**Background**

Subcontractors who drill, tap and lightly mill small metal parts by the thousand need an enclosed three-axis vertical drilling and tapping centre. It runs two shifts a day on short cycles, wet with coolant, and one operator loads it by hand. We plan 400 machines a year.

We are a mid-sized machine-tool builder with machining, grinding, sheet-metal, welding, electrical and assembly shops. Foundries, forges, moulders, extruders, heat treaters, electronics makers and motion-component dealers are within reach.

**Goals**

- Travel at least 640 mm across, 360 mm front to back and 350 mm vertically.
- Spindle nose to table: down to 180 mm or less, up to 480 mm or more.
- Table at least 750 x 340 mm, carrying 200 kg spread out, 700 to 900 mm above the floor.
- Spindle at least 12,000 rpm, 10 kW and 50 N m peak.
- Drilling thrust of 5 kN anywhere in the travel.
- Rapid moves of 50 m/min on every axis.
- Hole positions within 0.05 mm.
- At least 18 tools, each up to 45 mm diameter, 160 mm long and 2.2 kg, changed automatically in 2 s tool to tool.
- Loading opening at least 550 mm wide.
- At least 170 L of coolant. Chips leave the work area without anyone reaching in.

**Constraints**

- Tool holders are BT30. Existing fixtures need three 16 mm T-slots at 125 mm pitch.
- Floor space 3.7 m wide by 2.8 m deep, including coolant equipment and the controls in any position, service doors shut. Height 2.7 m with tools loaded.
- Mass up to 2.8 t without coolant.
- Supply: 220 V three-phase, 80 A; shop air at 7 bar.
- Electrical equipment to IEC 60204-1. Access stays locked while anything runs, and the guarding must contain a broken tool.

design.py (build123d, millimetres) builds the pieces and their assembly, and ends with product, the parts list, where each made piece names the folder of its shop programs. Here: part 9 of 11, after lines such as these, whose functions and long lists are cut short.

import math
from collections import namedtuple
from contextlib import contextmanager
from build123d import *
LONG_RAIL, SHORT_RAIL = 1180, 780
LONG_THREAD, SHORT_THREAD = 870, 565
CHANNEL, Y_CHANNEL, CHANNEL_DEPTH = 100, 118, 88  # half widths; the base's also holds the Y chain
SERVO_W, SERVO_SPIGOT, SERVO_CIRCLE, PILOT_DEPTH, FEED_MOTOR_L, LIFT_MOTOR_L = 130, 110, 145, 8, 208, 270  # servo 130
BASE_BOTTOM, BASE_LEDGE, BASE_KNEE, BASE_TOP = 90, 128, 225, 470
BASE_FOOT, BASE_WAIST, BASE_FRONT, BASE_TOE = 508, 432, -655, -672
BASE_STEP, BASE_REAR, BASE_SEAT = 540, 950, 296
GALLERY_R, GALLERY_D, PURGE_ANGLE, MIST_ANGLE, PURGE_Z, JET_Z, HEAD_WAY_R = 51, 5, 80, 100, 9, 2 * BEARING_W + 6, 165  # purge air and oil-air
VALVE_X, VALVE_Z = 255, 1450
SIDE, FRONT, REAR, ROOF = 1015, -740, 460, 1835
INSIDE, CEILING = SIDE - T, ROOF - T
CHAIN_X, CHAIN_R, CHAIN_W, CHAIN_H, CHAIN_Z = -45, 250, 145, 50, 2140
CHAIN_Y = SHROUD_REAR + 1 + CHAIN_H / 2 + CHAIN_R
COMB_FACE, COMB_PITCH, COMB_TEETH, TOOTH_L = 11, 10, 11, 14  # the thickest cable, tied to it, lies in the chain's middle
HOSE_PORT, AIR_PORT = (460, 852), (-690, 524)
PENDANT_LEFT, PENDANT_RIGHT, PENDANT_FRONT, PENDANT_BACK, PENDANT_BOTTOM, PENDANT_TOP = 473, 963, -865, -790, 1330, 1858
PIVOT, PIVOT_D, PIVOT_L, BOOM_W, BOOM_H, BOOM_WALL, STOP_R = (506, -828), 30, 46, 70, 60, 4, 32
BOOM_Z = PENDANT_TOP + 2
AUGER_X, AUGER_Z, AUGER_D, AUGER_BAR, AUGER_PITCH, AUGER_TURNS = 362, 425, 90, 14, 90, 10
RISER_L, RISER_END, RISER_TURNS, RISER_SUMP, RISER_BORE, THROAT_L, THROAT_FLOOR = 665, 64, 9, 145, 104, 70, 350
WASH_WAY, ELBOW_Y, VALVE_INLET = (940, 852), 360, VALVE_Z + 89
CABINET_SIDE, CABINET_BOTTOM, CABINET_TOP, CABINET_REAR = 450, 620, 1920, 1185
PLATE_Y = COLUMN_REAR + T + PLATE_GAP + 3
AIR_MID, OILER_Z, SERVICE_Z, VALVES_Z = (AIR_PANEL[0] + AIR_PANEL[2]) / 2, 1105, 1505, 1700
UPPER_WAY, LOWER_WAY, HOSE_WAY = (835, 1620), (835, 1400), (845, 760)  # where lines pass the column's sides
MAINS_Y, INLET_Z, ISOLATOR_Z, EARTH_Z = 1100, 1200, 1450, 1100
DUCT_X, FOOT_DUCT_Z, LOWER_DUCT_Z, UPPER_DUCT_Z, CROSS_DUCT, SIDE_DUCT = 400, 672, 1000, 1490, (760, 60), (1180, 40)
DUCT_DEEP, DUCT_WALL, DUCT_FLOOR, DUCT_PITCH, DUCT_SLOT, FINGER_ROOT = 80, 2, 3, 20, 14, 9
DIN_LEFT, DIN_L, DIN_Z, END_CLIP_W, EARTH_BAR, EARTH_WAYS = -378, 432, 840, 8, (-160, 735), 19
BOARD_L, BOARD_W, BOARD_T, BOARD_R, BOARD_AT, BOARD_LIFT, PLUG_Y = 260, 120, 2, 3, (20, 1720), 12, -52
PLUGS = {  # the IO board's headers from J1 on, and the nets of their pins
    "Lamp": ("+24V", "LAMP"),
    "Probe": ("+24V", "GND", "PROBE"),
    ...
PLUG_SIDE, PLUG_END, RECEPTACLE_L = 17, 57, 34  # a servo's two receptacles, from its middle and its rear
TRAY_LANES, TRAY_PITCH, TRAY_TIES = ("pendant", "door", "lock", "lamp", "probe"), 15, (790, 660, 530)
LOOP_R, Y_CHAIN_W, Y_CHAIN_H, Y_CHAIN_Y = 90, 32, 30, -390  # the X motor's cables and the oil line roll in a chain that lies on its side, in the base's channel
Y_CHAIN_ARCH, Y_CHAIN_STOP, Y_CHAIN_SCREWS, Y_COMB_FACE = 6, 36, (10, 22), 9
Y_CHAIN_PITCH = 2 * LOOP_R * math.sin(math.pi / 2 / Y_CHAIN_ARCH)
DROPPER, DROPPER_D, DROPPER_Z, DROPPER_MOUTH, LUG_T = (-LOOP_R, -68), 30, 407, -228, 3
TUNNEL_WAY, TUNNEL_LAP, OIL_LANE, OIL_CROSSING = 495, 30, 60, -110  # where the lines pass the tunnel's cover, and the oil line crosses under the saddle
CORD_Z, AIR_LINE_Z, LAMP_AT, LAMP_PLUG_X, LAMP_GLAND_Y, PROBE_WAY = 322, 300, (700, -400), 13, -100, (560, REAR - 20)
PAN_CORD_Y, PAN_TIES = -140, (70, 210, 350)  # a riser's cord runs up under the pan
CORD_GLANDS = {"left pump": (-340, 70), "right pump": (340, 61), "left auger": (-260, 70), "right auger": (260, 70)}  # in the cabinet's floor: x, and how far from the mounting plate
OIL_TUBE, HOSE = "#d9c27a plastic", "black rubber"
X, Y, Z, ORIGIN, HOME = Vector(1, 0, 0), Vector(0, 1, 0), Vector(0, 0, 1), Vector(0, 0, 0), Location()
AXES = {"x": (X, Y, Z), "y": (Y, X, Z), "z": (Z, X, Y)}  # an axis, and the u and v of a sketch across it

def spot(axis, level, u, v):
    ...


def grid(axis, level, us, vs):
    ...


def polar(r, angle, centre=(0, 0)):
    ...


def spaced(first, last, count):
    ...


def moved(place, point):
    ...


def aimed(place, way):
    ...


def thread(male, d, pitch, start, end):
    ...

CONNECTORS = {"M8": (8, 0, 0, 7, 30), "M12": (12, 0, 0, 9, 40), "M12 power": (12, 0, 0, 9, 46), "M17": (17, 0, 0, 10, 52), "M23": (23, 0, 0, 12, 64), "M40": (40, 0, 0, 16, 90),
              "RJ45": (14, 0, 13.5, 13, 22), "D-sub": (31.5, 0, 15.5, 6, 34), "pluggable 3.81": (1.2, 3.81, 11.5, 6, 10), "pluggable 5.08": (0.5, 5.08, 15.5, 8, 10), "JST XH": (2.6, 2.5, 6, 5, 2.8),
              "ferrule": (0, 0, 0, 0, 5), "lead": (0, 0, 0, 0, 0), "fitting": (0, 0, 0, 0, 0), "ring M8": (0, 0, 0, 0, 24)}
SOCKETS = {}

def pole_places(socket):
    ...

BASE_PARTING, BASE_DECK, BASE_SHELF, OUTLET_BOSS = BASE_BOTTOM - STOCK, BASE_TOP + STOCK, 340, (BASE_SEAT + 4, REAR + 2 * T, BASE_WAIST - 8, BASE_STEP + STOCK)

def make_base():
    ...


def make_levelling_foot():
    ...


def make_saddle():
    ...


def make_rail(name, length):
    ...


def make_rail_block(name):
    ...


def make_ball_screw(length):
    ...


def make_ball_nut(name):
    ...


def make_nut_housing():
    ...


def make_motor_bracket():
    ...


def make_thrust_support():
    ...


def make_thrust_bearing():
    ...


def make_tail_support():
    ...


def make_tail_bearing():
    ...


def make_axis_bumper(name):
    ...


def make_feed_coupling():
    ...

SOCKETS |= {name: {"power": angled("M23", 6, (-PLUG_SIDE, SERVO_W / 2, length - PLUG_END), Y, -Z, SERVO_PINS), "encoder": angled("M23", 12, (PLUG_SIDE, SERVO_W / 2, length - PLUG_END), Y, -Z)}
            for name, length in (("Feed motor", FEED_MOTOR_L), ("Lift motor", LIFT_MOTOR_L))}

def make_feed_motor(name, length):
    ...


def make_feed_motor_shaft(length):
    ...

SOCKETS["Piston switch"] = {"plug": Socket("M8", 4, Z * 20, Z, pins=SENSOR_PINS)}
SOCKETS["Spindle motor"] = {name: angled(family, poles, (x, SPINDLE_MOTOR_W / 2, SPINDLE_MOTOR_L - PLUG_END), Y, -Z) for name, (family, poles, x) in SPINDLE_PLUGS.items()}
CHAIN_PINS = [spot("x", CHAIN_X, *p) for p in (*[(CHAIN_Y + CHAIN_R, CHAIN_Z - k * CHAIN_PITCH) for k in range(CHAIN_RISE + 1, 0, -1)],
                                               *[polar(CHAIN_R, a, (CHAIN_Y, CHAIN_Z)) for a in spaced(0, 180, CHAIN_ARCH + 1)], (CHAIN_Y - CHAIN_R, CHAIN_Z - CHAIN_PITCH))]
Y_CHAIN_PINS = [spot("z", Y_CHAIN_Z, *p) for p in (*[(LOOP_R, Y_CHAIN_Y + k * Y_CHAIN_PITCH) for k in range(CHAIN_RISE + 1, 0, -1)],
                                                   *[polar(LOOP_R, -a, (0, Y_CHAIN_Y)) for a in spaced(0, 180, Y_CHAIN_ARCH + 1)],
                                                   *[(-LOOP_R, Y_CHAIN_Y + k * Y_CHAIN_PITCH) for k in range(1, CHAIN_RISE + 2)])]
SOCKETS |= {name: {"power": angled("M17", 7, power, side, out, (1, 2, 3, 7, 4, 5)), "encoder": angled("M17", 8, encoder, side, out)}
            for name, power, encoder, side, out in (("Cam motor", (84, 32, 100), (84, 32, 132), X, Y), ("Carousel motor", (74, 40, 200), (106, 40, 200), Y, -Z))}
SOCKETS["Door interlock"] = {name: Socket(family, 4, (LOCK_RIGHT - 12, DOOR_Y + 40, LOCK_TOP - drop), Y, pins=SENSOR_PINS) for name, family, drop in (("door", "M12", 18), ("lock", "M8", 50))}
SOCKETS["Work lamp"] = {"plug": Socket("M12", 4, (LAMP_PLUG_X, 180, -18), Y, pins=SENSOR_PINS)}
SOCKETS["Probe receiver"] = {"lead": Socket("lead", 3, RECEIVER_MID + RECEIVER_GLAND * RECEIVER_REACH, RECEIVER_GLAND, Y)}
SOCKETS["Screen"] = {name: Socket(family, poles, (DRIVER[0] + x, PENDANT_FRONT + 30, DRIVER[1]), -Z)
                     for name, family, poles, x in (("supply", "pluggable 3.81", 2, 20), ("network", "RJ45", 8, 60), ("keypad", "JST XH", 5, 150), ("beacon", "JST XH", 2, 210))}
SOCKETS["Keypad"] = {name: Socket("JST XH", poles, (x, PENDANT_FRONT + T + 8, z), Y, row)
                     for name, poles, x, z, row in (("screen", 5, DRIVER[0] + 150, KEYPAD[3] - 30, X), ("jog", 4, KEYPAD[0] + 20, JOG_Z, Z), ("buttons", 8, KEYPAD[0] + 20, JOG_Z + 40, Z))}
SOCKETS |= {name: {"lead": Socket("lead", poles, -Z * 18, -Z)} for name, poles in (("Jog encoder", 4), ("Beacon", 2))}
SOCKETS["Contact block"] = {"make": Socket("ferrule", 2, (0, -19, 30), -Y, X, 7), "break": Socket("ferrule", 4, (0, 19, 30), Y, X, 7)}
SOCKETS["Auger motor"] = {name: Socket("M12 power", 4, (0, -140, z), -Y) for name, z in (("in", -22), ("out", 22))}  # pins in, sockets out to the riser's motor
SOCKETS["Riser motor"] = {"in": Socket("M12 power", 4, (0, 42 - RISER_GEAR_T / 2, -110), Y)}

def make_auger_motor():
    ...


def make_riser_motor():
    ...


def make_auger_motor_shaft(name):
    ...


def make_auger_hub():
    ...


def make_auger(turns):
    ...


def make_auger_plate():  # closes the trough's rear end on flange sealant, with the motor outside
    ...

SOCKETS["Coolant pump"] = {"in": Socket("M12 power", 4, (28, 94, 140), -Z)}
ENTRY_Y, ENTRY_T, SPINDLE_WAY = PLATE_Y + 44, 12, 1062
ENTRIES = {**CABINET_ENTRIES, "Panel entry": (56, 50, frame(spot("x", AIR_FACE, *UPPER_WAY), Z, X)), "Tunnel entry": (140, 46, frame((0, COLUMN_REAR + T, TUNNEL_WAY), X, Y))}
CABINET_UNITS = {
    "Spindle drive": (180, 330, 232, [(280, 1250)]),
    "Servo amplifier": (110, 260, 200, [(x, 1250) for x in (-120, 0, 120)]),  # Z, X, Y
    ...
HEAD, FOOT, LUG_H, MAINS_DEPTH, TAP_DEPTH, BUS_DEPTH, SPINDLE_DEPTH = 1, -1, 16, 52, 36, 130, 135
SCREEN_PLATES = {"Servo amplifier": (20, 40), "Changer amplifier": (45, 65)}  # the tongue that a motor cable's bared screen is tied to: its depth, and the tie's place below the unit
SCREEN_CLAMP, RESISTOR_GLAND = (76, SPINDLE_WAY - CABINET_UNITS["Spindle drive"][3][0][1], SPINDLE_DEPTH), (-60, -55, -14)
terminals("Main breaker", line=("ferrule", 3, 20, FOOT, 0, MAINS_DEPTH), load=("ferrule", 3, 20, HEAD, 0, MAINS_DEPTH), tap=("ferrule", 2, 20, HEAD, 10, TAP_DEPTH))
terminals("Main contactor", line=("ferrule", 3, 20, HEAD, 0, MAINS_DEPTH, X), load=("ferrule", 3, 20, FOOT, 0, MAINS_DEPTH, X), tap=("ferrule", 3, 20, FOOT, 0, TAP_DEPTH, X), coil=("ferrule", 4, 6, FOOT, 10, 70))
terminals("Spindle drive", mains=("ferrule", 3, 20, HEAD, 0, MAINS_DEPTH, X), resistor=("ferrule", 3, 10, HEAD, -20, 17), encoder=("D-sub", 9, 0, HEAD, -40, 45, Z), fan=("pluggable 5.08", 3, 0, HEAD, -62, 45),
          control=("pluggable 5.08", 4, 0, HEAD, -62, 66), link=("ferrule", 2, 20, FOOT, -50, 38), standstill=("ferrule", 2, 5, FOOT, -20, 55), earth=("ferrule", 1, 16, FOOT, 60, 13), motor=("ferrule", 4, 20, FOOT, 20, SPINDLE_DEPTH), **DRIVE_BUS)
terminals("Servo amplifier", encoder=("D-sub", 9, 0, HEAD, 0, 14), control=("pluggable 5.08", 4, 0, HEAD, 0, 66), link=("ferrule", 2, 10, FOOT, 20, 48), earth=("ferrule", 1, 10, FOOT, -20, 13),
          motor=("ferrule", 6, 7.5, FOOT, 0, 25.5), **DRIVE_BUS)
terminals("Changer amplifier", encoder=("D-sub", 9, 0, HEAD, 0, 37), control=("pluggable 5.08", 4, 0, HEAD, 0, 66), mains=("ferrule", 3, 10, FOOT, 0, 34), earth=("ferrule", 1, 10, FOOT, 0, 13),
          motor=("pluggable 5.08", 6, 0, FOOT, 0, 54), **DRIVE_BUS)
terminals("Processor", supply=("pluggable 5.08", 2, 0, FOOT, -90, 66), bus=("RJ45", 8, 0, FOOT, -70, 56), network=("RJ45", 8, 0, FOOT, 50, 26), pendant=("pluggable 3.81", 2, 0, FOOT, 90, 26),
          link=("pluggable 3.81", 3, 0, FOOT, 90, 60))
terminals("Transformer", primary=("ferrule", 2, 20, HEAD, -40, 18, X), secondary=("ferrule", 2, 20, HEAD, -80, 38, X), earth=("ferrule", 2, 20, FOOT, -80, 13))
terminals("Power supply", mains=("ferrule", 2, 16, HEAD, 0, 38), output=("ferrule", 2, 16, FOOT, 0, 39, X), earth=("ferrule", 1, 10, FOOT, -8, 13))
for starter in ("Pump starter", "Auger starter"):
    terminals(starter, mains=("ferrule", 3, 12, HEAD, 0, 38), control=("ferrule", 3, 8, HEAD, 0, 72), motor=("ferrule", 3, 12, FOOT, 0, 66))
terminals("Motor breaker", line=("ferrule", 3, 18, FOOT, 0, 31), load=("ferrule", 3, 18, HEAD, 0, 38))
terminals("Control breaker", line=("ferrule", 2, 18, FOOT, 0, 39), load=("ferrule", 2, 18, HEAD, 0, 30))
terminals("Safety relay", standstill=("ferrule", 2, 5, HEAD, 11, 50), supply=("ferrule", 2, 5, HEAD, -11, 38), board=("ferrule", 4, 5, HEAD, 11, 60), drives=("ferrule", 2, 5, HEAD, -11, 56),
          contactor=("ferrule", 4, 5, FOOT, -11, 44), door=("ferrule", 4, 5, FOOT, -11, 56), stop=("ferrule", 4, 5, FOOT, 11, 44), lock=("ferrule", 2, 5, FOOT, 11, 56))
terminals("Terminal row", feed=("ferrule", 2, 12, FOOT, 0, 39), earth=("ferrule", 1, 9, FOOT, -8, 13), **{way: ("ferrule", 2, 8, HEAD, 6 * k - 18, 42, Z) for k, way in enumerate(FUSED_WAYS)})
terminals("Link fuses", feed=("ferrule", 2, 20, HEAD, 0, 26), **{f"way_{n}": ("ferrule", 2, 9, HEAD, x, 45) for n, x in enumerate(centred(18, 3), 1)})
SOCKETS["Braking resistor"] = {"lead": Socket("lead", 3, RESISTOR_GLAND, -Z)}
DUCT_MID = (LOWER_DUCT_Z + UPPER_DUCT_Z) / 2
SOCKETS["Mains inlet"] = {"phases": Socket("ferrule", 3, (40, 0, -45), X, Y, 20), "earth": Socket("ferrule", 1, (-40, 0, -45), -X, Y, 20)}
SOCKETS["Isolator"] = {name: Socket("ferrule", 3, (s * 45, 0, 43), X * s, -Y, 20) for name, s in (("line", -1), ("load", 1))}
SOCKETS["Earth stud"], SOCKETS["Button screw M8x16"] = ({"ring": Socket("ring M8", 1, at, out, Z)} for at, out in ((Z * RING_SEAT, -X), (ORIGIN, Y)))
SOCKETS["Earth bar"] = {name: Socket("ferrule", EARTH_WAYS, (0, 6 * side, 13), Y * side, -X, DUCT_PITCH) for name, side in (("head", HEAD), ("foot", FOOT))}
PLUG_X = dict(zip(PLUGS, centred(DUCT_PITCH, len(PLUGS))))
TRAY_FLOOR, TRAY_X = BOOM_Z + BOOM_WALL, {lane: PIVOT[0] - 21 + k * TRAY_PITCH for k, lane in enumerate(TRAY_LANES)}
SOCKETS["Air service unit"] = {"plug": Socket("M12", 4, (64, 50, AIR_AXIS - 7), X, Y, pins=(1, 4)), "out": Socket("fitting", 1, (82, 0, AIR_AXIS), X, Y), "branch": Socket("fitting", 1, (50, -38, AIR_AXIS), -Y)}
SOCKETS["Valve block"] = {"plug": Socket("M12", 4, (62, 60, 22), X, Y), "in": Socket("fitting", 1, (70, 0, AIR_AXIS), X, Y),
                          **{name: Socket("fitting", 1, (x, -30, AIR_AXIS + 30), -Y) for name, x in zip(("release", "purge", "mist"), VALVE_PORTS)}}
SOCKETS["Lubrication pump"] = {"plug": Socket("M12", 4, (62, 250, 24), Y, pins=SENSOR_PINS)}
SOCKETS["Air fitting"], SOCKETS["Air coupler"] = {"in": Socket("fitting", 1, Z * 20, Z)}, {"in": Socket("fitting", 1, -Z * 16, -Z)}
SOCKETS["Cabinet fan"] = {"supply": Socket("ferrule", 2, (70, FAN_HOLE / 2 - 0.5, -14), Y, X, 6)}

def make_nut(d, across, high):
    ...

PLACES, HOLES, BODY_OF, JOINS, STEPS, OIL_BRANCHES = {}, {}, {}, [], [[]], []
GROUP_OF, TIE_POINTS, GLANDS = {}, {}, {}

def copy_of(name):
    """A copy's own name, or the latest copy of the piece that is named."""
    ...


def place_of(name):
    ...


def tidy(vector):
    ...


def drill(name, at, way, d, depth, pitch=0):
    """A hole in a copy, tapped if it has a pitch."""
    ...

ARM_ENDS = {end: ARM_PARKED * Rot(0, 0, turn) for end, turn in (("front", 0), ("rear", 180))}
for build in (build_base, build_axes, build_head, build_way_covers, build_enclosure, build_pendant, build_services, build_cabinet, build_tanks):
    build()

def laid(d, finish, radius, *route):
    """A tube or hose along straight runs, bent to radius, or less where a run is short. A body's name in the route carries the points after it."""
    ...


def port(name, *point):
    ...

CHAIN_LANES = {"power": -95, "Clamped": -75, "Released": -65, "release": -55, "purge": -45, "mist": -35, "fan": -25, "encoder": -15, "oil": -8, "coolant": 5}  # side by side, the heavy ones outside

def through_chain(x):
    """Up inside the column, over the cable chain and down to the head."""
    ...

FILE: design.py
def coolant_lines():
    """The left pump feeds the nozzles and the right one the wash gun; a hose levels the two tanks."""
    wash, flood = (port(f"Pump tail-{n}", 0, 0, 40) for n in (1, 2))
    elbow, outside, bulkhead = port("Coolant elbow", 35, 0, 20), port("Coolant elbow", 0, 0, -24), port("Hose bulkhead", 0, 0, -16)
    right, left = (port(f"Tank nipple-{n}", 0, 0, 50) for n in (1, 2))
    y, z, gutter = HOSE_WAY[0], HOSE_WAY[1] - 8, (INSIDE - 10, 696)
    return [laid(19, HOSE, 90, flood, (flood.X, y, flood.Z), (-465, y, flood.Z), (-465, y, z), (0, y, z), (CHAIN_LANES["coolant"], CHAIN_Y + CHAIN_R, 900), *through_chain(CHAIN_LANES["coolant"]), (elbow.X, elbow.Y, 1790), elbow),
            laid(19, HOSE, 90, "head", outside, (VALVE_X, ELBOW_Y, VALVE_INLET), (VALVE_X, 34, VALVE_INLET)),
            laid(11, HOSE, 40, wash, (wash.X, 530, wash.Z), spot("y", 530, wash.X, WASH_WAY[1]), spot("y", 530, *WASH_WAY), spot("y", 400, *WASH_WAY), spot("y", 250, *gutter),
                 spot("y", -560, *gutter), (900, bulkhead.Y + 45, bulkhead.Z), bulkhead + Y * 45, bulkhead),
            laid(38, HOSE, 300, right, right - X * 200, left + X * 200, left)]



Kind = namedtuple("Kind", "name d bend colours", defaults=(None,))  # bend: the radius that its middle is laid to; colours: a cable's cores
Node = namedtuple("Node", "name at way pins", defaults=(None,))  # an end (where its free length starts, and the way out) or a hold (and the way through)
HARNESSES, IN_ORDER, WIRING_STEP = [], list(BODY_OF), copy_of("Button screw M8x16")
WIRE_D = {0.25: 1.4, 0.34: 1.6, 0.5: 1.7, 0.75: 2.3, 1: 2.6, 1.5: 3, 2.5: 3.7, 4: 4.2, 6: 4.8, 16: 7.3, 35: 10.1}
PE, MARKED = "green-yellow", "a printed sleeve names the socket, and the lead is cut and held to reach it"
PHASES, PAIRS = ("brown", "black", "grey", PE), ("white", "brown", "green", "yellow", "grey", "pink", "blue", "red")


def wire(mm2, colour):
    """Colours to IEC 60204-1: black for power, red for 115 V, blue for 24 V."""
    return Kind(f"{mm2} mm2 {colour}", WIRE_D[mm2], 3 * WIRE_D[mm2])


def cable(name, d, *colours):
    return Kind(name, d, d * (5.8 if "screened" in name else 4.8 if "Cat6" in name else 3.8), colours)


def bundle(*kinds):
    sizes = [kind.d for kind in kinds]
    d = sum(sizes) if len(sizes) < 3 else 1.2 * math.hypot(*sizes)
    return Kind(kinds[0].name, d, max(2.5 * d, *[kind.bend for kind in kinds]))


SPINDLE_CABLE, SERVO_CABLE = cable("4x16 screened orange robot cable", 20.8, *PHASES), cable("4x2.5 screened orange robot cable", 10.1, *PHASES)
BRAKED_CABLE, CHANGER_CABLE = (cable(f"6x{mm2} screened orange cable", d, *PHASES, "white", "blue") for mm2, d in ((2.5, 12), (0.75, 8.1)))
ENCODER, RESISTOR_CABLE = cable("8x0.25 screened twisted-pair green robot cable", 6.8, *PAIRS), cable("3x4 screened silicone cable", 10.6, "brown", "black", PE)
CORD, FAN_CABLE = cable("4x1.5 PUR cable", 8, *PHASES), cable("3x0.75 robot cable", 5.7, "brown", "black", PE)
SENSOR, STOP_CABLE = (cable(f"4x{mm2} robot cable", d, "brown", "blue", "black", "white") for mm2, d in ((0.34, 5.2), (0.5, 5.7)))
PENDANT_CABLE, PATCH, NETWORK = cable("2x0.75 robot cable", 5.6, "brown", "blue"), cable("Cat6 yellow patch cable", 5.5), cable("Cat6 green robot cable", 6)
AIR_HOSE = cable("blue PU hose 8x6", 8)
MOTOR_CORES, ENCODER_CORES = "U V W PE", "5V 0V DATA+ DATA- CLOCK+ CLOCK- SENSE+ SENSE-"
DRIVES = ["Changer amplifier-1", "Changer amplifier-2", "Servo amplifier-1", "Servo amplifier-2", "Servo amplifier-3", "Spindle drive-1"]
STARTERS = {"left pump": ("Pump starter-1", 3.2), "right pump": ("Pump starter-2", 3.2), "left auger": ("Auger starter-1", 1.2), "right auger": ("Auger starter-2", 1.2)}  # and their amps
DUCT_LINES = {"upper": ("Upper duct-1", "z", UPPER_DUCT_Z, CROSS_DUCT), "lower": ("Lower duct-1", "z", LOWER_DUCT_Z, CROSS_DUCT), "foot": ("Foot duct-1", "z", FOOT_DUCT_Z, CROSS_DUCT),
              "left": ("Side duct-1", "x", -DUCT_X, SIDE_DUCT), "right": ("Side duct-2", "x", DUCT_X, SIDE_DUCT)}


# ---- Ends and holds


def harness(name, after=WIRING_STEP):
    """Begins a harness, laid after the step that puts this copy. What it leads to that is not there yet, it waits for coiled up."""
    HARNESSES.append({"name": name, "after": copy_of(after), "ends": {}, "holds": {}, "runs": [], "wires": [], "cables": []})


def comes_later(name):
    return IN_ORDER.index(name) > IN_ORDER.index(HARNESSES[-1]["after"])


def end(name, key, pole=0, rear=False, **more):
    """The plug or the wire ends at a unit's socket, or at one pole of it; rear: its receptacle is swivelled round."""
    name, place = copy_of(name), place_of(name)
    socket = SOCKETS[name.rpartition("-")[0]][key]
    wide, _, high, deep, stands = CONNECTORS[socket.family]
    at, out = moved(place, pole_places(socket)[pole - 1] if pole else socket.at), aimed(place, socket.out)
    if wide and not high:
        at, out = (at + out * (deep - RECEPTACLE_L), -out) if rear else (at + out * deep, out)
    if socket.pitch and not pole:
        more["pitch"] = socket.pitch
    if wide:
        more.setdefault("keyed", MARKED)
    if comes_later(name) and GROUP_OF.get(name) != "@pendant face":  # the face is plugged while it is held off
        last = max(name, WIRING_STEP, key=IN_ORDER.index) if IN_ORDER.index(name) > IN_ORDER.index("Cabinet-1") else name
        more["after"] = GROUP_OF.get(last, last)
    label, by = f"{name} {key} {pole or ''}".strip(), f"{socket.family} {socket.poles}" if wide and socket.family != "RJ45" else socket.family
    HARNESSES[-1]["ends"][label] = {"on": name, "by": by, "at": tidy(at), "out": tidy(out), "row": tidy(aimed(place, socket.row)), **more}
    return Node(label, at + out * stands, out, socket.pins or range(1, socket.poles + 1))


def board_end(name, **more):
    """A crimp housing on one of the IO board's headers."""
    ref, top = f"J{list(PLUGS).index(name) + 1}", 22 if name == "Supply" else 18
    HARNESSES[-1]["ends"][name] = {"board": "IO board-1", "ref": ref, "after": WIRING_STEP, "keyed": MARKED, **more}
    return Node(name, port("IO board", PLUG_X[name], PLUG_Y, BOARD_T + top), Y, [k for k, net in enumerate(PLUGS[name], 1) if net])


def strip(name, at, along):
    """Where a cable's jacket ends and its cores go on."""
    HARNESSES[-1]["ends"][name] = {"by": "strip", "at": tidy(Vector(at)), "along": tidy(along)}
    return Node(name, Vector(at), along)


def poles(node, *pins):
    return node._replace(pins=pins)


def hold(name, at, along, **piece):
    """A tie (tie=) or a clamp (by=) on a piece; with neither, a breakout."""
    later = {"after": GROUP_OF.get(holder, holder) for holder in piece.values() if comes_later(holder)}
    HARNESSES[-1]["holds"][name] = {**piece, "at": tidy(Vector(at)), "along": tidy(along), **later}
    return Node(name, Vector(at), along)


def held(name, kind, before=None):
    """A route's hold by its name: on a tie mount, or in a grommet of an entry, straight ahead of the point before."""
    if name in TIE_POINTS:
        mount, high = TIE_POINTS[name]
        return hold(f"{name} tie", port(mount, 0, 0, high + kind.d / 2), aimed(place_of(mount), X), tie=mount)
    middle, out = port(name, 0, 0, ENTRY_T / 2), aimed(place_of(name), Z)
    ahead = out * (middle - before).dot(out)
    drill(name, before + ahead - out * ENTRY_T / 2, out, kind.d, ENTRY_T)
    return hold(f"{name} {len(HOLES[name]) - 2}", before + ahead, ahead.normalized(), by=copy_of(name))


def gland(name, way=1):
    """Outward through a gland, or inward (-1)."""
    return hold(f"{name} gland", port(GLANDS[name], 0, 0, 17), aimed(place_of(GLANDS[name]), Z * way), by=GLANDS[name])


# ---- Runs


def to(**coordinates):
    return coordinates


def ducts(depth, **lanes):
    """Through ducts in turn, so far from the mounting plate, and in each so far from its middle."""
    return [{"y": PLATE_Y + depth, DUCT_LINES[name][1]: DUCT_LINES[name][2] + lane, "duct": name} for name, lane in lanes.items()]


def from_board(name, depth, **more):
    """Out of a header to the depth at which its wires go down."""
    return board_end(name, **more), to(y=PLATE_Y + depth)


def across(a, z, b):
    """From one terminal to another by way of a level."""
    return a, to(z=z), to(x=b.at.X, y=b.at.Y), b


def through_slot(node, lane, kind):
    """From a terminal into a level duct. Wires are set over to the nearest slot; a cable or a heavy wire sweeps straight in."""
    if not (isinstance(lane, dict) and "duct" in lane and "z" in lane and abs(node.way.Z) > 0.99):
        return []
    if kind.colours is not None or kind.d == WIRE_D[16]:
        return [Vector(node.at.X, lane["y"], lane["z"])]
    _, _, level, (_, wide) = DUCT_LINES[lane["duct"]]
    slot, play = DUCT_PITCH * round(node.at.X / DUCT_PITCH), max(0, (DUCT_SLOT - kind.d) // 2 - 1)
    x = min(max(node.at.X, slot - play), slot + play)
    return [Vector(x, lane["y"], z) for z in (lane["z"] - node.way.Z * max(wide / 2 + 4 + node.way.Z * (lane["z"] - level), 1.6 * kind.bend), lane["z"])]


def tangent(u, v, radius):
    """How far from the corner between two ways a bend starts."""
    return radius * math.tan(math.radians(u.get_angle(v)) / 2)


def lead_out(at, way, toward, radius):
    """The corner at which a run that leaves a plug or a hold straight turns toward a point."""
    corner = (at + toward) / 2
    for _ in range(4 * (way.cross(toward - at).length > 0.6)):
        corner = at + way * (6 + min(tangent(way, toward - corner, radius), radius))
    return corner


def curve(corners, radius):
    """Points along straight runs whose corners are bent to a radius, or less where a run is short."""
    runs = [b - a for a, b in zip(corners, corners[1:])]
    wanted = [0, *[tangent(u, v, radius) for u, v in zip(runs, runs[1:])], 0]
    fits = [min(1, run.length / (a + b or 1)) for run, a, b in zip(runs, wanted, wanted[1:])]
    points = [corners[0]]
    for k, corner in enumerate(corners[1:], 1):
        fit, into, out = min(fits[k - 1:k + 1]), runs[k - 1].normalized(), runs[min(k, len(runs) - 1)].normalized()
        last, start, turn = points[-1], corner - into * wanted[k] * fit, math.radians(into.get_angle(out))
        steps, inward = math.ceil(((start - last).length - 1) / 40), out - into * into.dot(out)
        points += [last + (start - last) * n / steps for n in range(1, steps + 1)]
        if wanted[k]:
            points += [start + (into * math.sin(a) + inward.normalized() * (1 - math.cos(a))) * radius * fit for a in spaced(0, turn, 2 + int(turn / 0.35))[1:]]
    return points


def run(kind, a, stops, b, slack=0, **more):
    """One free length, from an end or a hold past its corners to the next."""
    back = b.way if b.pins else -b.way
    first = lead_out(a.at, a.way, stops[0] if stops else b.at + back * min(kind.bend / 2, (b.at - a.at).length / 3), kind.bend)
    corners = [a.at]
    for point in (first, *stops, lead_out(b.at, back, stops[-1] if stops else first, kind.bend), b.at):
        if len(corners) > 1 and (corners[-1] - corners[-2]).normalized().cross(point - corners[-1]).length < 0.6:
            corners.pop()
        corners.append(point)
    path = curve(corners, kind.bend)
    spans = [((p + q) / 2, (q - p).length) for p, q in zip(path, path[1:])]
    length = sum(span for _, span in spans)
    for duct, axis, level, (_, wide) in DUCT_LINES.values():
        if sum(span for p, span in spans if 0 < p.Y - PLATE_Y < DUCT_DEEP and abs(p.dot(AXES[axis][0]) - level) < wide / 2 and abs(p.Z - DUCT_MID) < SIDE_DUCT[0] / 2) > max(0.55 * length, 80):
            more["in"] = duct
    if "mm2" in kind.name and length < 400 and "in" not in more:
        more.setdefault("dressed", True)
    points = corners if "in" in more or more.get("dressed") else path
    HARNESSES[-1]["runs"].append({"via": [a.name, round(length + slack, 1), *[[round(v, 2) for v in p] for p in points[1:-1]], b.name], **more})


def lay(kind, start, *route, **more):
    """Runs from an end or a hold along a route. A stop is a point, a move to new coordinates, a duct, an end, a hold, or the name of one."""
    stops = []
    for before, stop in zip((start, *route), route):
        at = stops[-1] if stops else start.at
        if isinstance(stop, (Node, str)):
            node = held(stop, kind, at) if isinstance(stop, str) else stop
            run(kind, start, stops + through_slot(node._replace(way=node.way if node.pins else -node.way), before, kind)[::-1], node, **more)
            start, stops = node, []
        elif isinstance(stop, dict):
            point = Vector([stop.get(axis, was) for axis, was in zip("xyz", at)])
            stops += ([] if stops else through_slot(start, stop, kind)) or [point] * (point != at)
        else:
            stops.append(Vector(stop))
    return start


def comb(kind, route, lane, ends):
    """A trunk that follows a route into a level duct, and there gives off a branch to each of the ends in turn."""
    way = X * math.copysign(1, ends[-1].at.X - ends[0].at.X)
    for node in ends[:-1]:
        route = [lay(kind, *route, lane, hold(f"{node.name} breakout", through_slot(node, lane, kind)[-1] - way * (kind.bend + 2), way), cover="ties")]
        lay(kind, *route, lane, node)
    lay(kind, *route, lane, ends[-1])


def in_chain(a, b, pins):
    """From the comb at a cable chain's fixed end to the one at its moving end, along its middle."""
    corners = [a.at, *pins[1:-1], b.at]
    HARNESSES[-1]["runs"].append({"via": [a.name, math.ceil(1.004 * sum((q - p).length for p, q in zip(corners, corners[1:]))), b.name], "chain": True})
    HARNESSES[-1]["holds"][b.name]["along"] = tidy(-b.way)
    return b


# ---- Connections


def connect(kind, nets, amps, a, b):
    """A cable's cores, or a wire for each net, from the poles of one end to those of another in turn; amps for all, or for each."""
    nets = nets.split()
    loads = amps if isinstance(amps, tuple) else [0 if net == "PE" else amps for net in nets]
    cores = list(zip(nets, *[node.pins or range(1, len(nets) + 1) for node in (a, b)], loads))
    if kind.colours is None:
        HARNESSES[-1]["wires"] += [[net, f"{a.name}.{p}", f"{b.name}.{q}", kind.name, load] for net, p, q, load in cores]
    else:
        inside = {"cores": [[net, str(p), str(q), colour, load] for (net, p, q, load), colour in zip(cores, kind.colours)]} if nets else {"amps": amps}
        HARNESSES[-1]["cables"].append({"kind": kind.name, "d": kind.d, "from": a.name, "to": b.name, **inside})


def link(kind, nets, amps, *route, **more):
    """A cable, or a wire for each net, laid along a route of its own and connected at both of its ends."""
    lay(bundle(*[kind] * len(nets.split())) if kind.colours is None else kind, *route, **more)
    connect(kind, nets, amps, route[0], route[-1])


def named(prefix, cores):
    return " ".join(core if core == "PE" else f"{prefix.upper().replace(' ', '_')}_{core}" for core in cores.split())


def earth_way(x, side="foot"):
    return end("Earth bar", side, round((x - EARTH_BAR[0]) / DUCT_PITCH) + EARTH_WAYS // 2 + 1)


# ---- In the cabinet. Power lies near the mounting plate, 24 V and signals near the ducts' lids.


def wire_mains():
    """The taps to the two small breakers are under 3 m long and lie in ducts, IEC 60204-1 7.2.8."""
    harness("Mains")
    mains, tap = wire(35, "black"), wire(16, "black")
    motors, control = (hold(name, (DUCT_X - 70, PLATE_Y + depth, FOOT_DUCT_Z + lane), -X) for name, depth, lane in (("motor taps", 31, -4), ("control taps", 39, -8)))
    for k in (1, 2, 3):
        link(mains, f"L{k}", 66, end("Mains inlet", "phases", k), end("Isolator", "line", k))
        link(mains, f"1L{k}", 66, *across(end("Isolator", "load", k), 1610 - 14 * k, end("Main breaker", "line", k)))
        link(mains, f"2L{k}", 63, *across(end("Main breaker", "load", k), 1826 + 14 * k, end("Main contactor", "line", k)))
        link(mains, f"3L{k}", 52, *across(end("Main contactor", "load", k), 1596 - 14 * k, end("Spindle drive", "mains", k)))
        lane = 16 - 8 * k
        link(tap, f"3L{k}", 12, end("Main contactor", "tap", k), *ducts(TAP_DEPTH, upper=lane), *ducts(31, right=lane, foot=-4), motors, *ducts(31, foot=-4), end("Motor breaker", "line", k))
    for k in (1, 2):
        lane = 20 - 8 * k
        link(tap, f"2L{k + 1}", 3, end("Main breaker", "tap", k), to(z=1850 + lane), *ducts(39, right=lane, foot=-8), control, *ducts(39, foot=-8), end("Control breaker", "line", k))


def wire_power():
    harness("Power")
    for k, rail in enumerate(("DC+", "DC-"), 1):
        link(wire(16, "black"), rail, 40, end("Spindle drive", "link", k), *ducts(38, lower=17 - 8 * k), end("Link fuses", "feed", k))
    for n, axis in enumerate("ZXY", 1):
        fuses, amplifier = end("Link fuses", f"way {n}"), end(f"Servo amplifier-{n}", "link")
        link(wire(4, "black"), named(axis, "DC+ DC-"), 14, fuses, *([(amplifier.at.X, amplifier.at.Y, 950)] if n == 2 else ducts(48, lower=0)), amplifier)
    feed, breaker = wire(2.5, "black"), end("Motor breaker", "load")
    for lane, units in ((-4, list(STARTERS.values())[::-1]), (8, [(name, 2) for name in DRIVES[1::-1]])):  # looped from unit to unit in twin ferrules
        ends = [end(name, "mains") for name, _ in units]
        comb(bundle(feed, feed, feed), [breaker], *ducts(38, lower=lane), ends)
        for k, (a, b) in enumerate(zip([breaker, *ends], ends)):
            connect(feed, "4L1 4L2 4L3", round(sum(amps for _, amps in units[k:]), 1), a, b)
    for k, (primary, secondary, rail) in enumerate((("5L2", "115V", "24V"), ("5L3", "N", "GND")), 1):
        link(feed, primary, 3, end("Control breaker", "load", k), *ducts(18, lower=-5 * k), end("Transformer", "primary", k))
        link(wire(6, "red"), secondary, 5, end("Transformer", "secondary", k), *ducts(38, lower=-2 - 6 * k), end("Power supply", "mains", k))
        link(wire(4, "blue"), rail, 16, end("Power supply", "output", k), *ducts(39, foot=5 * k - 2), end("Terminal row", "feed", k))
    link(RESISTOR_CABLE, "BRAKE+ BRAKE- PE", 12, end("Braking resistor", "lead"), to(z=1820), "resistor", to(y=PLATE_Y + 17, z=1530), end("Spindle drive", "resistor"))


def wire_earth():
    """Each wire has a way of its own on the bar. The transformer's secondary and the 0 V rail are earthed there."""
    harness("Earth")
    heavy, wall = wire(16, PE), CABINET_SIDE - 11
    for k, (*route, terminal) in enumerate(((to(z=1125), to(x=wall), to(y=1040), to(x=405, y=MAINS_Y), end("Mains inlet", "earth")), (to(z=1025), to(x=wall), to(y=MAINS_Y), end("Earth stud-1", "ring")))):
        bar = earth_way(-60 - DUCT_PITCH * k)
        fork = lay(heavy, bar, *ducts(22, foot=-4 - 8 * k, right=-8), hold("inlet", (DUCT_X - 8, PLATE_Y + 22, 940), Z))
        lay(heavy, fork, *route, terminal, dressed=True)
        connect(heavy, "PE", 0, bar, terminal)
    link(heavy, "PE", 0, earth_way(-280), *ducts(13, foot=-4), *ducts(52, left=0), "Floor entry", to(z=BASE_TOP), to(y=BASE_REAR + 50, z=BASE_SHELF + 60), to(z=place_of(WIRING_STEP).position.Z), end(WIRING_STEP, "ring"))
    link(wire(6, PE + " flex"), "PE", 0, earth_way(-320), to(z=637), to(y=1000), "door earth", (-280, 1168, 660), (-230, 1170, 780), end("Earth stud-2", "ring"), dressed=False)
    for k, (name, mm2, lane) in enumerate(zip(DRIVES, (2.5, 2.5, 4, 4, 4, 16), (-18, -14, -9, -4, 1, 8))):
        link(wire(mm2, PE), "PE", 0, earth_way(-100 - DUCT_PITCH * k), *ducts(13, foot=-10, right=0), hold("drives", (DUCT_X, PLATE_Y + 13, 900), Z), *ducts(13, lower=lane), end(name, "earth"))
    for k, (mm2, *terminal) in enumerate(((6, "Power supply", "earth"), (6, "Transformer", "earth", 1), (2.5, "Transformer", "earth", 2))):
        link(wire(mm2, PE), "PE", 0, earth_way(20 - DUCT_PITCH * k), *ducts(13, foot=13 - 5 * k), end(*terminal))
    link(wire(4, PE), "PE", 0, earth_way(-40, "head"), end("Terminal row", "earth"))


def wire_control():
    harness("Control")
    supply, light, signal, fine = (wire(mm2, "blue") for mm2 in (1, 0.75, 0.5, 0.34))
    way = lambda name: end("Terminal row", name)
    link(light, "24V_SAFETY GND", 1, way("safety"), *ducts(38, lower=-14), end("Safety relay", "supply"))
    link(supply, "24V_CNC GND", 3, way("processor"), *ducts(66, lower=0, left=-10, upper=14), end("Processor", "supply"))
    link(light, "+24V GND", 3, *from_board("Supply", 66), *ducts(66, upper=4, right=0, lower=-8), way("board"))
    link(light, "24V_LEFT_FAN GND", 2.1, way("left fan"), *ducts(47, lower=-14, left=0), to(z=1025), to(x=14 - CABINET_SIDE), end("Cabinet fan-1", "supply"))
    link(light, "24V_RIGHT_FAN GND", 2.1, way("right fan"), *ducts(72, lower=-14, right=10), to(z=1565), to(x=CABINET_SIDE - 14), end("Cabinet fan-2", "supply"))
    link(fine, "+24V UNLOCK STOP DOOR", (0.3, 0.25, 0.01, 0.01), *from_board("Safety", 60), *ducts(60, upper=0, right=0, lower=0), end("Safety relay", "board"), cover="ties")
    link(fine, "GND LINK_A LINK_B", 0.05, *from_board("Link", 60), *ducts(60, upper=14), end("Processor", "link"), cover="twisted")
    link(fine, "STANDSTILL_1 STANDSTILL_2", 0.01, end("Spindle drive", "standstill"), *ducts(55, lower=14), end("Safety relay", "standstill"))
    link(signal, "COIL GND WATCH WATCHED", (0.3, 0.3, 0.01, 0.01), end("Safety relay", "contactor"), *ducts(46, foot=-8, right=13), *ducts(66, upper=14), end("Main contactor", "coil"), cover="ties")

    plug, *down = from_board("Starters", 72)
    starters = [end(name, "control") for name, _ in STARTERS.values()]  # 24 V, coil, trip contact
    comb(bundle(*[fine] * 6), [plug, *down, *ducts(72, upper=0, left=0)], *ducts(72, lower=0), starters)
    for net, amps, pin, pole in (("+24V", 0.5, 1, 1), ("OVERLOAD", 0.01, 6, 3)):
        looped = [poles(plug, pin), *[poles(starter, pole) for starter in starters]]
        for a, b in zip(looped, looped[1:]):
            connect(fine, net, amps, a, b)
    for name, starter in zip(STARTERS, starters):
        net = name.upper().replace(" ", "_")
        connect(fine, net, 0.13, poles(plug, PLUGS["Starters"].index(net) + 1), poles(starter, 2))

    fuse, relay, drives = way("drives"), end("Safety relay", "drives"), [end(name, "control") for name in DRIVES]  # 24 V for logic and brakes, and safe torque off
    fork = hold("drives", (-110, PLATE_Y + 66, LOWER_DUCT_Z + 10), -X)
    lay(bundle(supply, supply), fuse, *ducts(66, lower=10), fork)
    lay(bundle(signal, signal), relay, *ducts(56, lower=10), fork)
    comb(bundle(supply, supply, signal, signal), [fork, *ducts(66, left=0)], *ducts(66, upper=-10), drives)
    for a, safe, b in zip([fuse, *drives], [relay, *[poles(drive, 3, 4) for drive in drives]], drives):
        connect(supply, "24V_DRIVES GND", 4, a, b)
        connect(signal, "STO_1 STO_2", 0.1, safe, poles(b, 3, 4))

    harness("Drive bus")
    link(PATCH, "", 0.1, end("Processor", "bus"), to(z=1440), end(DRIVES[0], "bus in"))
    for a, b in zip(DRIVES, DRIVES[1:]):
        out, into = end(a, "bus out"), end(b, "bus in")
        link(PATCH, "", 0.1, *across(out, into.at.Z + PATCH.bend + 8, into))


# ---- On the machine. Each cable is plugged and tied while its unit is still open to the hand.


def servo_ends(name, kind, amps, amplifier, motor, rear=False, **more):
    """A servo's power and encoder cable. Gives the tie that holds the power cable's screen on its amplifier, the encoder's plug there, and the two plugs on the motor."""
    piece, out, back = amplifier.rpartition("-")[0], end(amplifier, "motor"), end(amplifier, "encoder", **more)
    power, encoder = (end(motor, key, rear=rear) for key in ("power", "encoder"))
    connect(kind, named(name, MOTOR_CORES + " BRAKE+ BRAKE-"), (amps, amps, amps, 0, 1, 1), out, power)
    connect(ENCODER, named(name, ENCODER_CORES), 0.2, back, encoder)
    depth, reach = SCREEN_PLATES[piece]
    screen = hold(f"{name} screen", port(amplifier, 0, -CABINET_UNITS[piece][1] / 2 - reach, depth + kind.d / 2), -Z, tie=amplifier)
    return lay(kind, out, screen), back, power, encoder


def to_tunnel(x, z):
    """Down through the cabinet's floor, along under it, and into the column's tunnel."""
    return "Floor entry", to(z=TUNNEL_WAY + z), to(x=-240), to(x=x, y=1025), "Tunnel entry"

def wire_table_axes():
    harness("Y axis", TIE_POINTS["x motor"][0])
    screen, back, power, encoder = servo_ends("Y", SERVO_CABLE, 14, DRIVES[4], "Feed motor-1", rear=True)
    lay(SERVO_CABLE, screen, *ducts(26, lower=-17, left=6), *to_tunnel(-62, 16), power)
    lay(ENCODER, back, *ducts(14, upper=14, left=-6), *to_tunnel(-62, -5), encoder)

    harness("X axis", TIE_POINTS["x motor"][0])  # past the Y motor, round the Y chain, and up the dropper into the saddle
    screen, back, power, encoder = servo_ends("X", SERVO_CABLE, 14, DRIVES[3], "Feed motor-2", fitted_in_place=True)  # threaded from the motor; the D-sub's shell goes on last
    pair, (x, y) = bundle(SERVO_CABLE, ENCODER), DROPPER
    first = held("x tunnel", pair)
    fixed, moving = (hold(name, port(name, 0, s * (Y_COMB_FACE - pair.d / 2), tail), -Y * s, tie=copy_of(name)) for name, s, tail in (("Y chain fixed end", 1, 0), ("Y chain moving end", -1, Y_CHAIN_PITCH)))
    for kind, *route in ((SERVO_CABLE, screen, *ducts(26, lower=-5, left=-6), *to_tunnel(28, -16)), (ENCODER, back, *ducts(14, upper=2, left=6), *to_tunnel(44, 5))):
        lay(kind, lay(kind, *route), first, slack=3)
    lay(pair, first, *grid("x", Y_CHANNEL - 18, (480, 280), (first.at.Z,)), "x channel", fixed)
    last = lay(pair, in_chain(fixed, moving, Y_CHAIN_PINS), *[(x, *polar(LOOP_R + 1.5, a, (y - LOOP_R, DROPPER_Z + LOOP_R))) for a in spaced(-79, -11, 4)], (x, y, 620), "x motor")
    lay(SERVO_CABLE, last, power, slack=3)
    lay(ENCODER, last, encoder)


def wire_lift():
    harness("Z axis", TIE_POINTS["z motor"][0])
    screen, back, power, encoder = servo_ends("Z", BRAKED_CABLE, 14, DRIVES[2], "Lift motor")
    tie = held("z motor", bundle(BRAKED_CABLE, ENCODER))
    for kind, route, top, plug in ((BRAKED_CABLE, (screen, *ducts(26, lower=8, left=8)), 2070, power), (ENCODER, (back, *ducts(37, upper=6, left=12)), 2050, encoder)):
        lay(kind, *route, "Left entry", to(z=top), tie, (plug.at.X, plug.at.Y, tie.at.Z), plug)


def wire_changer():
    harness("Tool changer", TIE_POINTS["carousel"][0])
    pair, four = bundle(CHANGER_CABLE, ENCODER), bundle(*[CHANGER_CABLE, ENCODER] * 2)
    rear = held("roof rear", four)
    front = lay(four, rear, "roof front")
    ties = {"Cam": front, "Carousel": lay(pair, front, "cam gearbox", to(x=-225, y=86), "carousel")}
    for k, (name, tie) in enumerate(ties.items()):
        screen, back, power, encoder = servo_ends(name, CHANGER_CABLE, 4, DRIVES[k], f"{name} motor")
        lay(CHANGER_CABLE, screen, *ducts(55, lower=-12 * k, left=-1 - 10 * k), "Left entry", to(z=2150), rear)
        lay(ENCODER, back, *ducts(37, upper=10 * k - 14, left=12 * k - 12), "Left entry", to(z=2080), rear)
        for kind, plug in ((CHANGER_CABLE, power), (ENCODER, encoder)):
            lay(kind, tie, plug, slack=3 * (tie is front))


def over_chain(name, kind, *route):
    """Along a route up the column and over the cable chain in a lane of its own, tied to the comb at both ends."""
    pins = [Vector(CHAIN_LANES[name], pin.Y, pin.Z) for pin in CHAIN_PINS]
    fixed, moving = (hold(f"{name} {piece.lower()}", pin + Z * TOOTH_L / 2 + Y * s * (COMB_FACE - kind.d / 2), Z * s, tie=copy_of(piece))
                     for piece, pin, s in (("Chain fixed end", pins[0], 1), ("Chain moving end", pins[-1], -1)))
    lay(kind, *route, fixed.at - Z * 60, fixed)
    return in_chain(fixed, moving, pins)


def into_column(name, nets, amps, plug):
    """A cable from a header of the IO board, which turns straight back through the column entry."""
    header, out = from_board(name, 55)
    connect(SENSOR, nets, amps, header, plug)
    return header, out, to(z=UPPER_WAY[1]), "Column entry"


def wire_head():
    harness("Head", TIE_POINTS["spindle signals"][0])
    drive, plug = "Spindle drive-1", end("Spindle motor", "power")
    clamp = hold("spindle screen", port(drive, *SCREEN_CLAMP), -X, by=drive)
    jacket = strip("spindle jacket", clamp.at + X * 16, -X)
    connect(SPINDLE_CABLE, named("Spindle", MOTOR_CORES), 42, jacket, plug)
    for k, (net, colour) in enumerate(zip(named("Spindle", MOTOR_CORES).split(), PHASES), 1):
        terminal = end(drive, "motor", k)
        link(wire(16, colour), net, 42, terminal, to(z=SPINDLE_WAY + 16 - 8 * k), poles(jacket, k)._replace(way=X))
    hanging = over_chain("power", SPINDLE_CABLE, jacket, clamp, to(x=ENTRIES["Spindle entry"][2].position.X), "Spindle entry", to(y=756), to(x=-40, z=1250), to(z=1540))
    lay(SPINDLE_CABLE, *across(hanging, 1800, plug)[:-1], "spindle power", plug)

    tie = held("spindle signals", bundle(FAN_CABLE, ENCODER))
    for name, kind, nets, amps, lane, x in (("fan", FAN_CABLE, "FAN_1 FAN_2 PE", 0.3, -4, 0), ("encoder", ENCODER, named("Spindle", ENCODER_CORES), 0.2, 6, 20)):
        start, plug = end(drive, name), end("Spindle motor", name)
        connect(kind, nets, amps, start, plug)
        hanging = over_chain(name, kind, start, *ducts(45, upper=lane), to(x=x), to(z=UPPER_WAY[1]), "Column entry", to(y=860), to(z=1690))
        lay(kind, *across(hanging, 1885, tie), plug)
    for n, name in enumerate(("Released", "Clamped"), 1):
        plug = end(f"Piston switch-{n}", "plug")
        lay(SENSOR, over_chain(name, SENSOR, *into_column(name, " ".join(PLUGS[name]), 0.02, plug), to(y=860), to(z=1680)), to(z=1990), (-40 - 20 * n, 200, 1870), to(z=1760), (plug.at.X, 215 - 25 * n, plug.at.Z), plug)


def wire_air_panel():
    harness("Air panel", TIE_POINTS["oiler"][0])
    y, z = UPPER_WAY
    for name, unit, amps, (dy, dz), route in (("Valves", "Valve block", (0.5, 0.17, 0.17, 0.17), (4, 14), (to(x=245), to(z=1665), "valves", (225, 866, VALVES_Z + 60))),
                                              ("Pressure", "Air service unit", 0.02, (10, 2), (to(x=241), to(y=864, z=SERVICE_Z + 50))),
                                              ("Oiler", "Lubrication pump", (1.1, 1.1, 0.01), (16, -10), (to(x=236), to(z=1570), "oiler"))):
        plug = end(unit, "plug")
        lay(SENSOR, *into_column(name, " ".join(PLUGS[name]), amps, plug), to(y=y + dy), to(x=140, z=z + dz), "Panel entry", *route, plug)


def pipe_air():
    """From the service unit to the valves and the blow gun; from the valves to the release cylinder, the nose purge and the bearings."""
    harness("Head air", TIE_POINTS["spindle signals"][0])
    for k, (name, n) in enumerate((("release", 3), ("purge", 1), ("mist", 2))):
        valve, fitting = end("Valve block", name), end(f"Air fitting-{n}", "in")
        hanging = over_chain(name, AIR_HOSE, valve, to(z=UPPER_WAY[1] + 12 * (k - 1)), to(y=UPPER_WAY[0] - 9), "Panel entry", to(x=CHAIN_LANES[name]), to(z=1700))
        turn = fitting.at + fitting.way * (HEAD_WAY_R - 116)
        lay(AIR_HOSE, hanging, to(z=1765 - 30 * k), *([turn + Z * 120, turn] if k else []), fitting)
        connect(AIR_HOSE, "", 0, valve, fitting)
    harness("Service air", TIE_POINTS["oiler"][0])
    link(AIR_HOSE, "", 0, end("Air service unit", "out"), to(y=868), to(z=VALVES_Z), end("Valve block", "in"))
    y, z = LOWER_WAY[0] - 5, HOSE_WAY[1] + 15
    link(AIR_HOSE, "", 0, end("Air service unit", "branch"), to(x=290, y=y, z=LOWER_WAY[1]), to(x=-30), to(z=z + 70), to(x=-120, y=HOSE_WAY[0], z=z), to(x=-260),
         "air cabinet", to(x=-510), to(y=812, z=AIR_LINE_Z), "air corner", "air rear", "air middle", "air front", (AIR_PORT[0], FRONT + 86, AIR_LINE_Z), to(z=AIR_PORT[1]), end("Air coupler", "in"))


def wire_cords():
    """Each auger's cord loops on to its riser. A pump's cord has slack on the floor, and is unplugged at the pump to take the tank away."""
    for s, n, side in ((1, 1, "right"), (-1, 2, "left")):
        for name, motor in ((f"{side} auger", f"Auger motor-{n}"), (f"{side} pump", f"Coolant pump-{n}")):
            harness(f"{name.capitalize()} cord")
            (starter, amps), (x, depth), nets = STARTERS[name], CORD_GLANDS[name], named(name, MOTOR_CORES)
            terminal, plug = end(starter, "motor"), end(motor, "in")
            slot = DUCT_PITCH * round(terminal.at.X / DUCT_PITCH)
            jacket = strip("jacket", (slot, PLATE_Y + depth, EARTH_BAR[1] - 15), -Z)
            lay(bundle(*[wire(1.5, "black")] * 3), terminal, jacket)
            for k, (net, colour) in enumerate(zip(nets.split(), PHASES[:3]), 1):
                connect(wire(1.5, colour), net, amps, poles(terminal, k), poles(jacket, k))
            link(wire(1.5, PE), "PE", 0, *across(earth_way(slot, "head"), EARTH_BAR[1] + 25, poles(jacket, 4)._replace(way=Z)))
            connect(CORD, nets, amps, jacket, plug)
            tie = lay(CORD, jacket, *(ducts(depth, foot=0) if s > 0 else ()), gland(name), name)
            if "pump" in name:
                lid = held(f"{side} lid", CORD)
                lay(CORD, tie, to(z=CORD.d / 2 + 1), to(x=s * 800), to(x=lid.at.X, y=lid.at.Y + 200), to(y=lid.at.Y + 150, z=lid.at.Z), lid, (plug.at.X, plug.at.Y, lid.at.Z + 16), plug)
            else:
                lay(CORD, tie, to(z=BASE_SHELF + 16), to(x=s * (BASE_SEAT + 20)), f"{side} shelf", plug)
                harness(f"{side.capitalize()} riser cord")
                link(CORD, nets, amps / 2, end(motor, "out", keyed="pins in, sockets out"), to(y=795), to(x=s * (BASE_WAIST - 22), z=BASE_SHELF + 15.5), f"{side} corner",
                     to(y=660), (s * (BASE_WAIST + 18), 590, BASE_SHELF + 12), *[f"{side} {tie}" for tie in ("rear", "middle", "front")], to(y=PAN_CORD_Y), to(z=BASE_TOP - 30),
                     *[f"{side} pan {k}" for k in range(len(PAN_TIES))], end(f"Riser motor-{n}", "in"))


def along_tray(lane, *cables):
    """Each cable, with its route, up through the right entry; then tied together in their lane of the tray."""
    kind = bundle(*[kind for kind, _ in cables])
    rear, *onward = (hold(f"{lane} tray {k}", (TRAY_X[lane], y, TRAY_FLOOR + kind.d / 2), -Y, tie="Cable tray-1") for k, y in enumerate(TRAY_TIES, 1))
    for k, (one, route) in enumerate(cables):
        top = CABINET_TOP + 50 + 7 * k + 21 * TRAY_LANES.index(lane)
        lay(one, *route, "Right entry", to(z=top), to(x=rear.at.X, y=880), rear)
    return lay(kind, rear, *onward)


def wire_pendant():
    """Three cables go down the pivot and twist on its axis, over 300 mm; below their tie they hang in a loop that lets the face come off."""
    harness("Pendant", "Pivot nut")
    lines = ((PENDANT_CABLE, "24V_CNC GND", 1.2, end("Processor", "pendant"), ducts(26, upper=22, right=-6), end("Screen", "supply"), 1490),
             (NETWORK, "", 0.1, end("Processor", "network"), ducts(26, upper=15, right=6), end("Screen", "network"), 1470),
             (STOP_CABLE, "STOP_1 STOP_1_BACK STOP_2 STOP_2_BACK", 0.05, end("Safety relay", "stop"), ducts(46, foot=0, right=4), end("Contact block-5", "break"), 1510))
    kind = bundle(*[line[0] for line in lines])
    tray = along_tray("pendant", *[(one, (start, *route)) for one, _, _, start, route, _, _ in lines])
    tie = lay(kind, tray, to(y=-650), to(x=PIVOT[0], y=-750, z=BOOM_Z + 34), to(y=PIVOT[1]), to(z=1795), to(x=PIVOT[0] - 6, y=PENDANT_BACK - 16, z=1740), "pendant")
    for one, nets, amps, start, _, plug, low in lines:
        lay(one, *across(tie, low, plug))
        connect(one, nets, amps, start, plug)
    fine = wire(0.25, "blue")
    link(fine, "BEACON GND", 0.1, end("Beacon", "lead"), "beacon", *across(None, 1490, end("Screen", "beacon"))[1:], dressed=False)

    harness("Pendant face", TIE_POINTS["lower buttons"][0])
    keypad, screen, jog, buttons, off = end("Keypad", "screen"), end("Screen", "keypad"), end("Keypad", "jog"), end("Keypad", "buttons"), to(y=PENDANT_FRONT + 34)
    link(fine, "5V GND KEYS+ KEYS-", 0.2, keypad, to(y=screen.at.Y), screen, cover="twisted")
    link(fine, "5V GND JOG_A JOG_B", 0.05, end("Jog encoder", "lead"), off, to(x=jog.at.X), jog)
    for row, name in enumerate(("upper buttons", "lower buttons")):
        tie = lay(bundle(*[fine] * 4), buttons, to(y=PENDANT_FRONT + 44), name)
        for k in range(2):
            n, pin = 1 + row + 2 * k, 1 + 4 * row + 2 * k
            contacts = end(f"Contact block-{n}", "make")
            lay(bundle(fine, fine), tie, contacts)
            connect(fine, f"BUTTON_{n} GND", 0.01, poles(buttons, pin, pin + 1), contacts)


def wire_roof():
    """Their bare ends are threaded from the unit toward the cabinet."""
    for name, title, nets, amps, lane in (("door", "Door switch", "24V_SAFETY GND DOOR_1 DOOR_2", 0.1, 0), ("lock", "Door lock", "LOCK GND", 0.25, 8)):
        harness(title)
        start, plug, through = end("Safety relay", name), end("Door interlock", name), gland(name)
        tray = along_tray(name, (SENSOR, (start, *ducts(53, foot=lane, right=-4 - lane))))
        lay(SENSOR, tray, to(y=through.at.Y + 100), to(y=through.at.Y, z=through.at.Z), through, (plug.at.X, through.at.Y, plug.at.Z + 12 * (name == "door")), plug)
        connect(SENSOR, nets, amps, start, plug)

    harness("Lamp")
    header, out = from_board("Lamp", 72, fitted_in_place=True)
    plug, boom = end("Work lamp", "plug"), gland("lamp")
    lay(SENSOR, along_tray("lamp", (SENSOR, (header, out, *ducts(72, upper=6, right=-8)))), to(y=40), (PIVOT[0], boom.at.Y + 50, boom.at.Z), to(y=boom.at.Y), boom, to(x=LAMP_AT[0] + LAMP_PLUG_X),
        gland("roof", -1), to(z=CEILING - 36), plug)
    connect(SENSOR, "+24V LAMP", 0.5, header, plug)

    harness("Probe")
    header, out = from_board("Probe", 72, fitted_in_place=True)
    receiver, roof = end("Probe receiver", "lead"), hold("conduit end", (*PROBE_WAY, CEILING - 30), -Z)
    clips = [hold(f"clip {n}", port(f"Cable clip-{n}", 0, -9, 0), -Z, by=f"Cable clip-{n}") for n in (1, 2)]
    lay(SENSOR, along_tray("probe", (SENSOR, (header, out, *ducts(72, upper=-2, right=2)))), (*PROBE_WAY, TRAY_FLOOR + 6), gland("probe"), roof)
    lay(SENSOR._replace(d=13, bend=70), roof, *clips, (672, REAR - 12, 1290), (556, REAR - 12, 1206), receiver, cover="conduit 10")
    connect(SENSOR, "+24V GND PROBE", 0.1, header, receiver)


for build in (wire_mains, wire_power, wire_earth, wire_control, wire_table_axes, wire_lift, wire_changer, wire_head, wire_air_panel, pipe_air, wire_cords, wire_pendant, wire_roof):
    build()


def copies(name, piece):
    return [place * piece for place in PLACES[name]]


def joint(name, kind, on, moves, at, axis, span=None, **more):
    return {"name": name, "type": kind, "on": on, "moves": moves, "at": list(at), "axis": list(axis), **({"range": list(span)} if span else {}), **more}


def with_threads(name, entry):
    """A bought unit lists the holes that its screws go into."""
    tapped = [thread(False, d, pitch, at, tidy(Vector(at) + Vector(way) * depth)) for at, way, d, depth, pitch in HOLES.get(name, ()) if pitch and "bought" in entry]
    return {**entry, "threads": entry.get("threads", []) + tapped} if tapped else entry


if __name__ == "__main__":
    assembly = Compound(children=[
        *copies("Base", make_base()),  # Base
        *copies("Levelling foot", make_levelling_foot()),  # Levelling foot
        *copies("Foot nut", make_nut(30, 46, 15)),  # Foot nut
        *copies("Auger motor", make_auger_motor()),  # Auger motor
        *copies("Auger motor shaft", make_auger_motor_shaft("Auger motor shaft")),  # Auger motor shaft
        *copies("Riser motor", make_riser_motor()),  # Riser motor
        *copies("Riser motor shaft", make_auger_motor_shaft("Riser motor shaft")),  # Riser motor shaft
        *copies("Auger hub", make_auger_hub()),  # Auger hub
        *copies("Auger", make_auger(AUGER_TURNS)),  # Auger
        *copies("Riser auger", make_auger(RISER_TURNS)),  # Riser auger
        *copies("Auger plate", make_auger_plate()),  # Auger plate
        *copies("Short rail", make_rail("Short rail", SHORT_RAIL)),  # Short rail
        *copies("Motor bracket", make_motor_bracket()),  # Motor bracket
        *copies("Thrust support", make_thrust_support()),  # Thrust support
        *copies("Thrust bearing", make_thrust_bearing()),  # Thrust bearing
        *copies("Axis bumper", make_axis_bumper("Axis bumper")),  # Axis bumper
        *copies("Head bumper", make_axis_bumper("Head bumper")),  # Head bumper
        *copies("Short ball screw", make_ball_screw(SHORT_THREAD)),  # Short ball screw
        *copies("Short screw nut", make_ball_nut("Short screw nut")),  # Short screw nut
        *copies("Nut housing", make_nut_housing()),  # Nut housing
        *copies("Tail support", make_tail_support()),  # Tail support
        *copies("Tail bearing", make_tail_bearing()),  # Tail bearing
        *copies("Feed coupling", make_feed_coupling()),  # Feed coupling
        *copies("Feed motor", make_feed_motor("Feed motor", FEED_MOTOR_L)),  # Feed motor
        *copies("Feed motor shaft", make_feed_motor_shaft(FEED_MOTOR_L)),  # Feed motor shaft
        *copies("Short rail block", make_rail_block("Short rail block")),  # Short rail block
        *copies("Saddle", make_saddle()),  # Saddle
        *copies("Long rail", make_rail("Long rail", LONG_RAIL)),  # Long rail
        *copies("Long ball screw", make_ball_screw(LONG_THREAD)),  # Long ball screw
        *copies("Long screw nut", make_ball_nut("Long screw nut")),  # Long screw nut
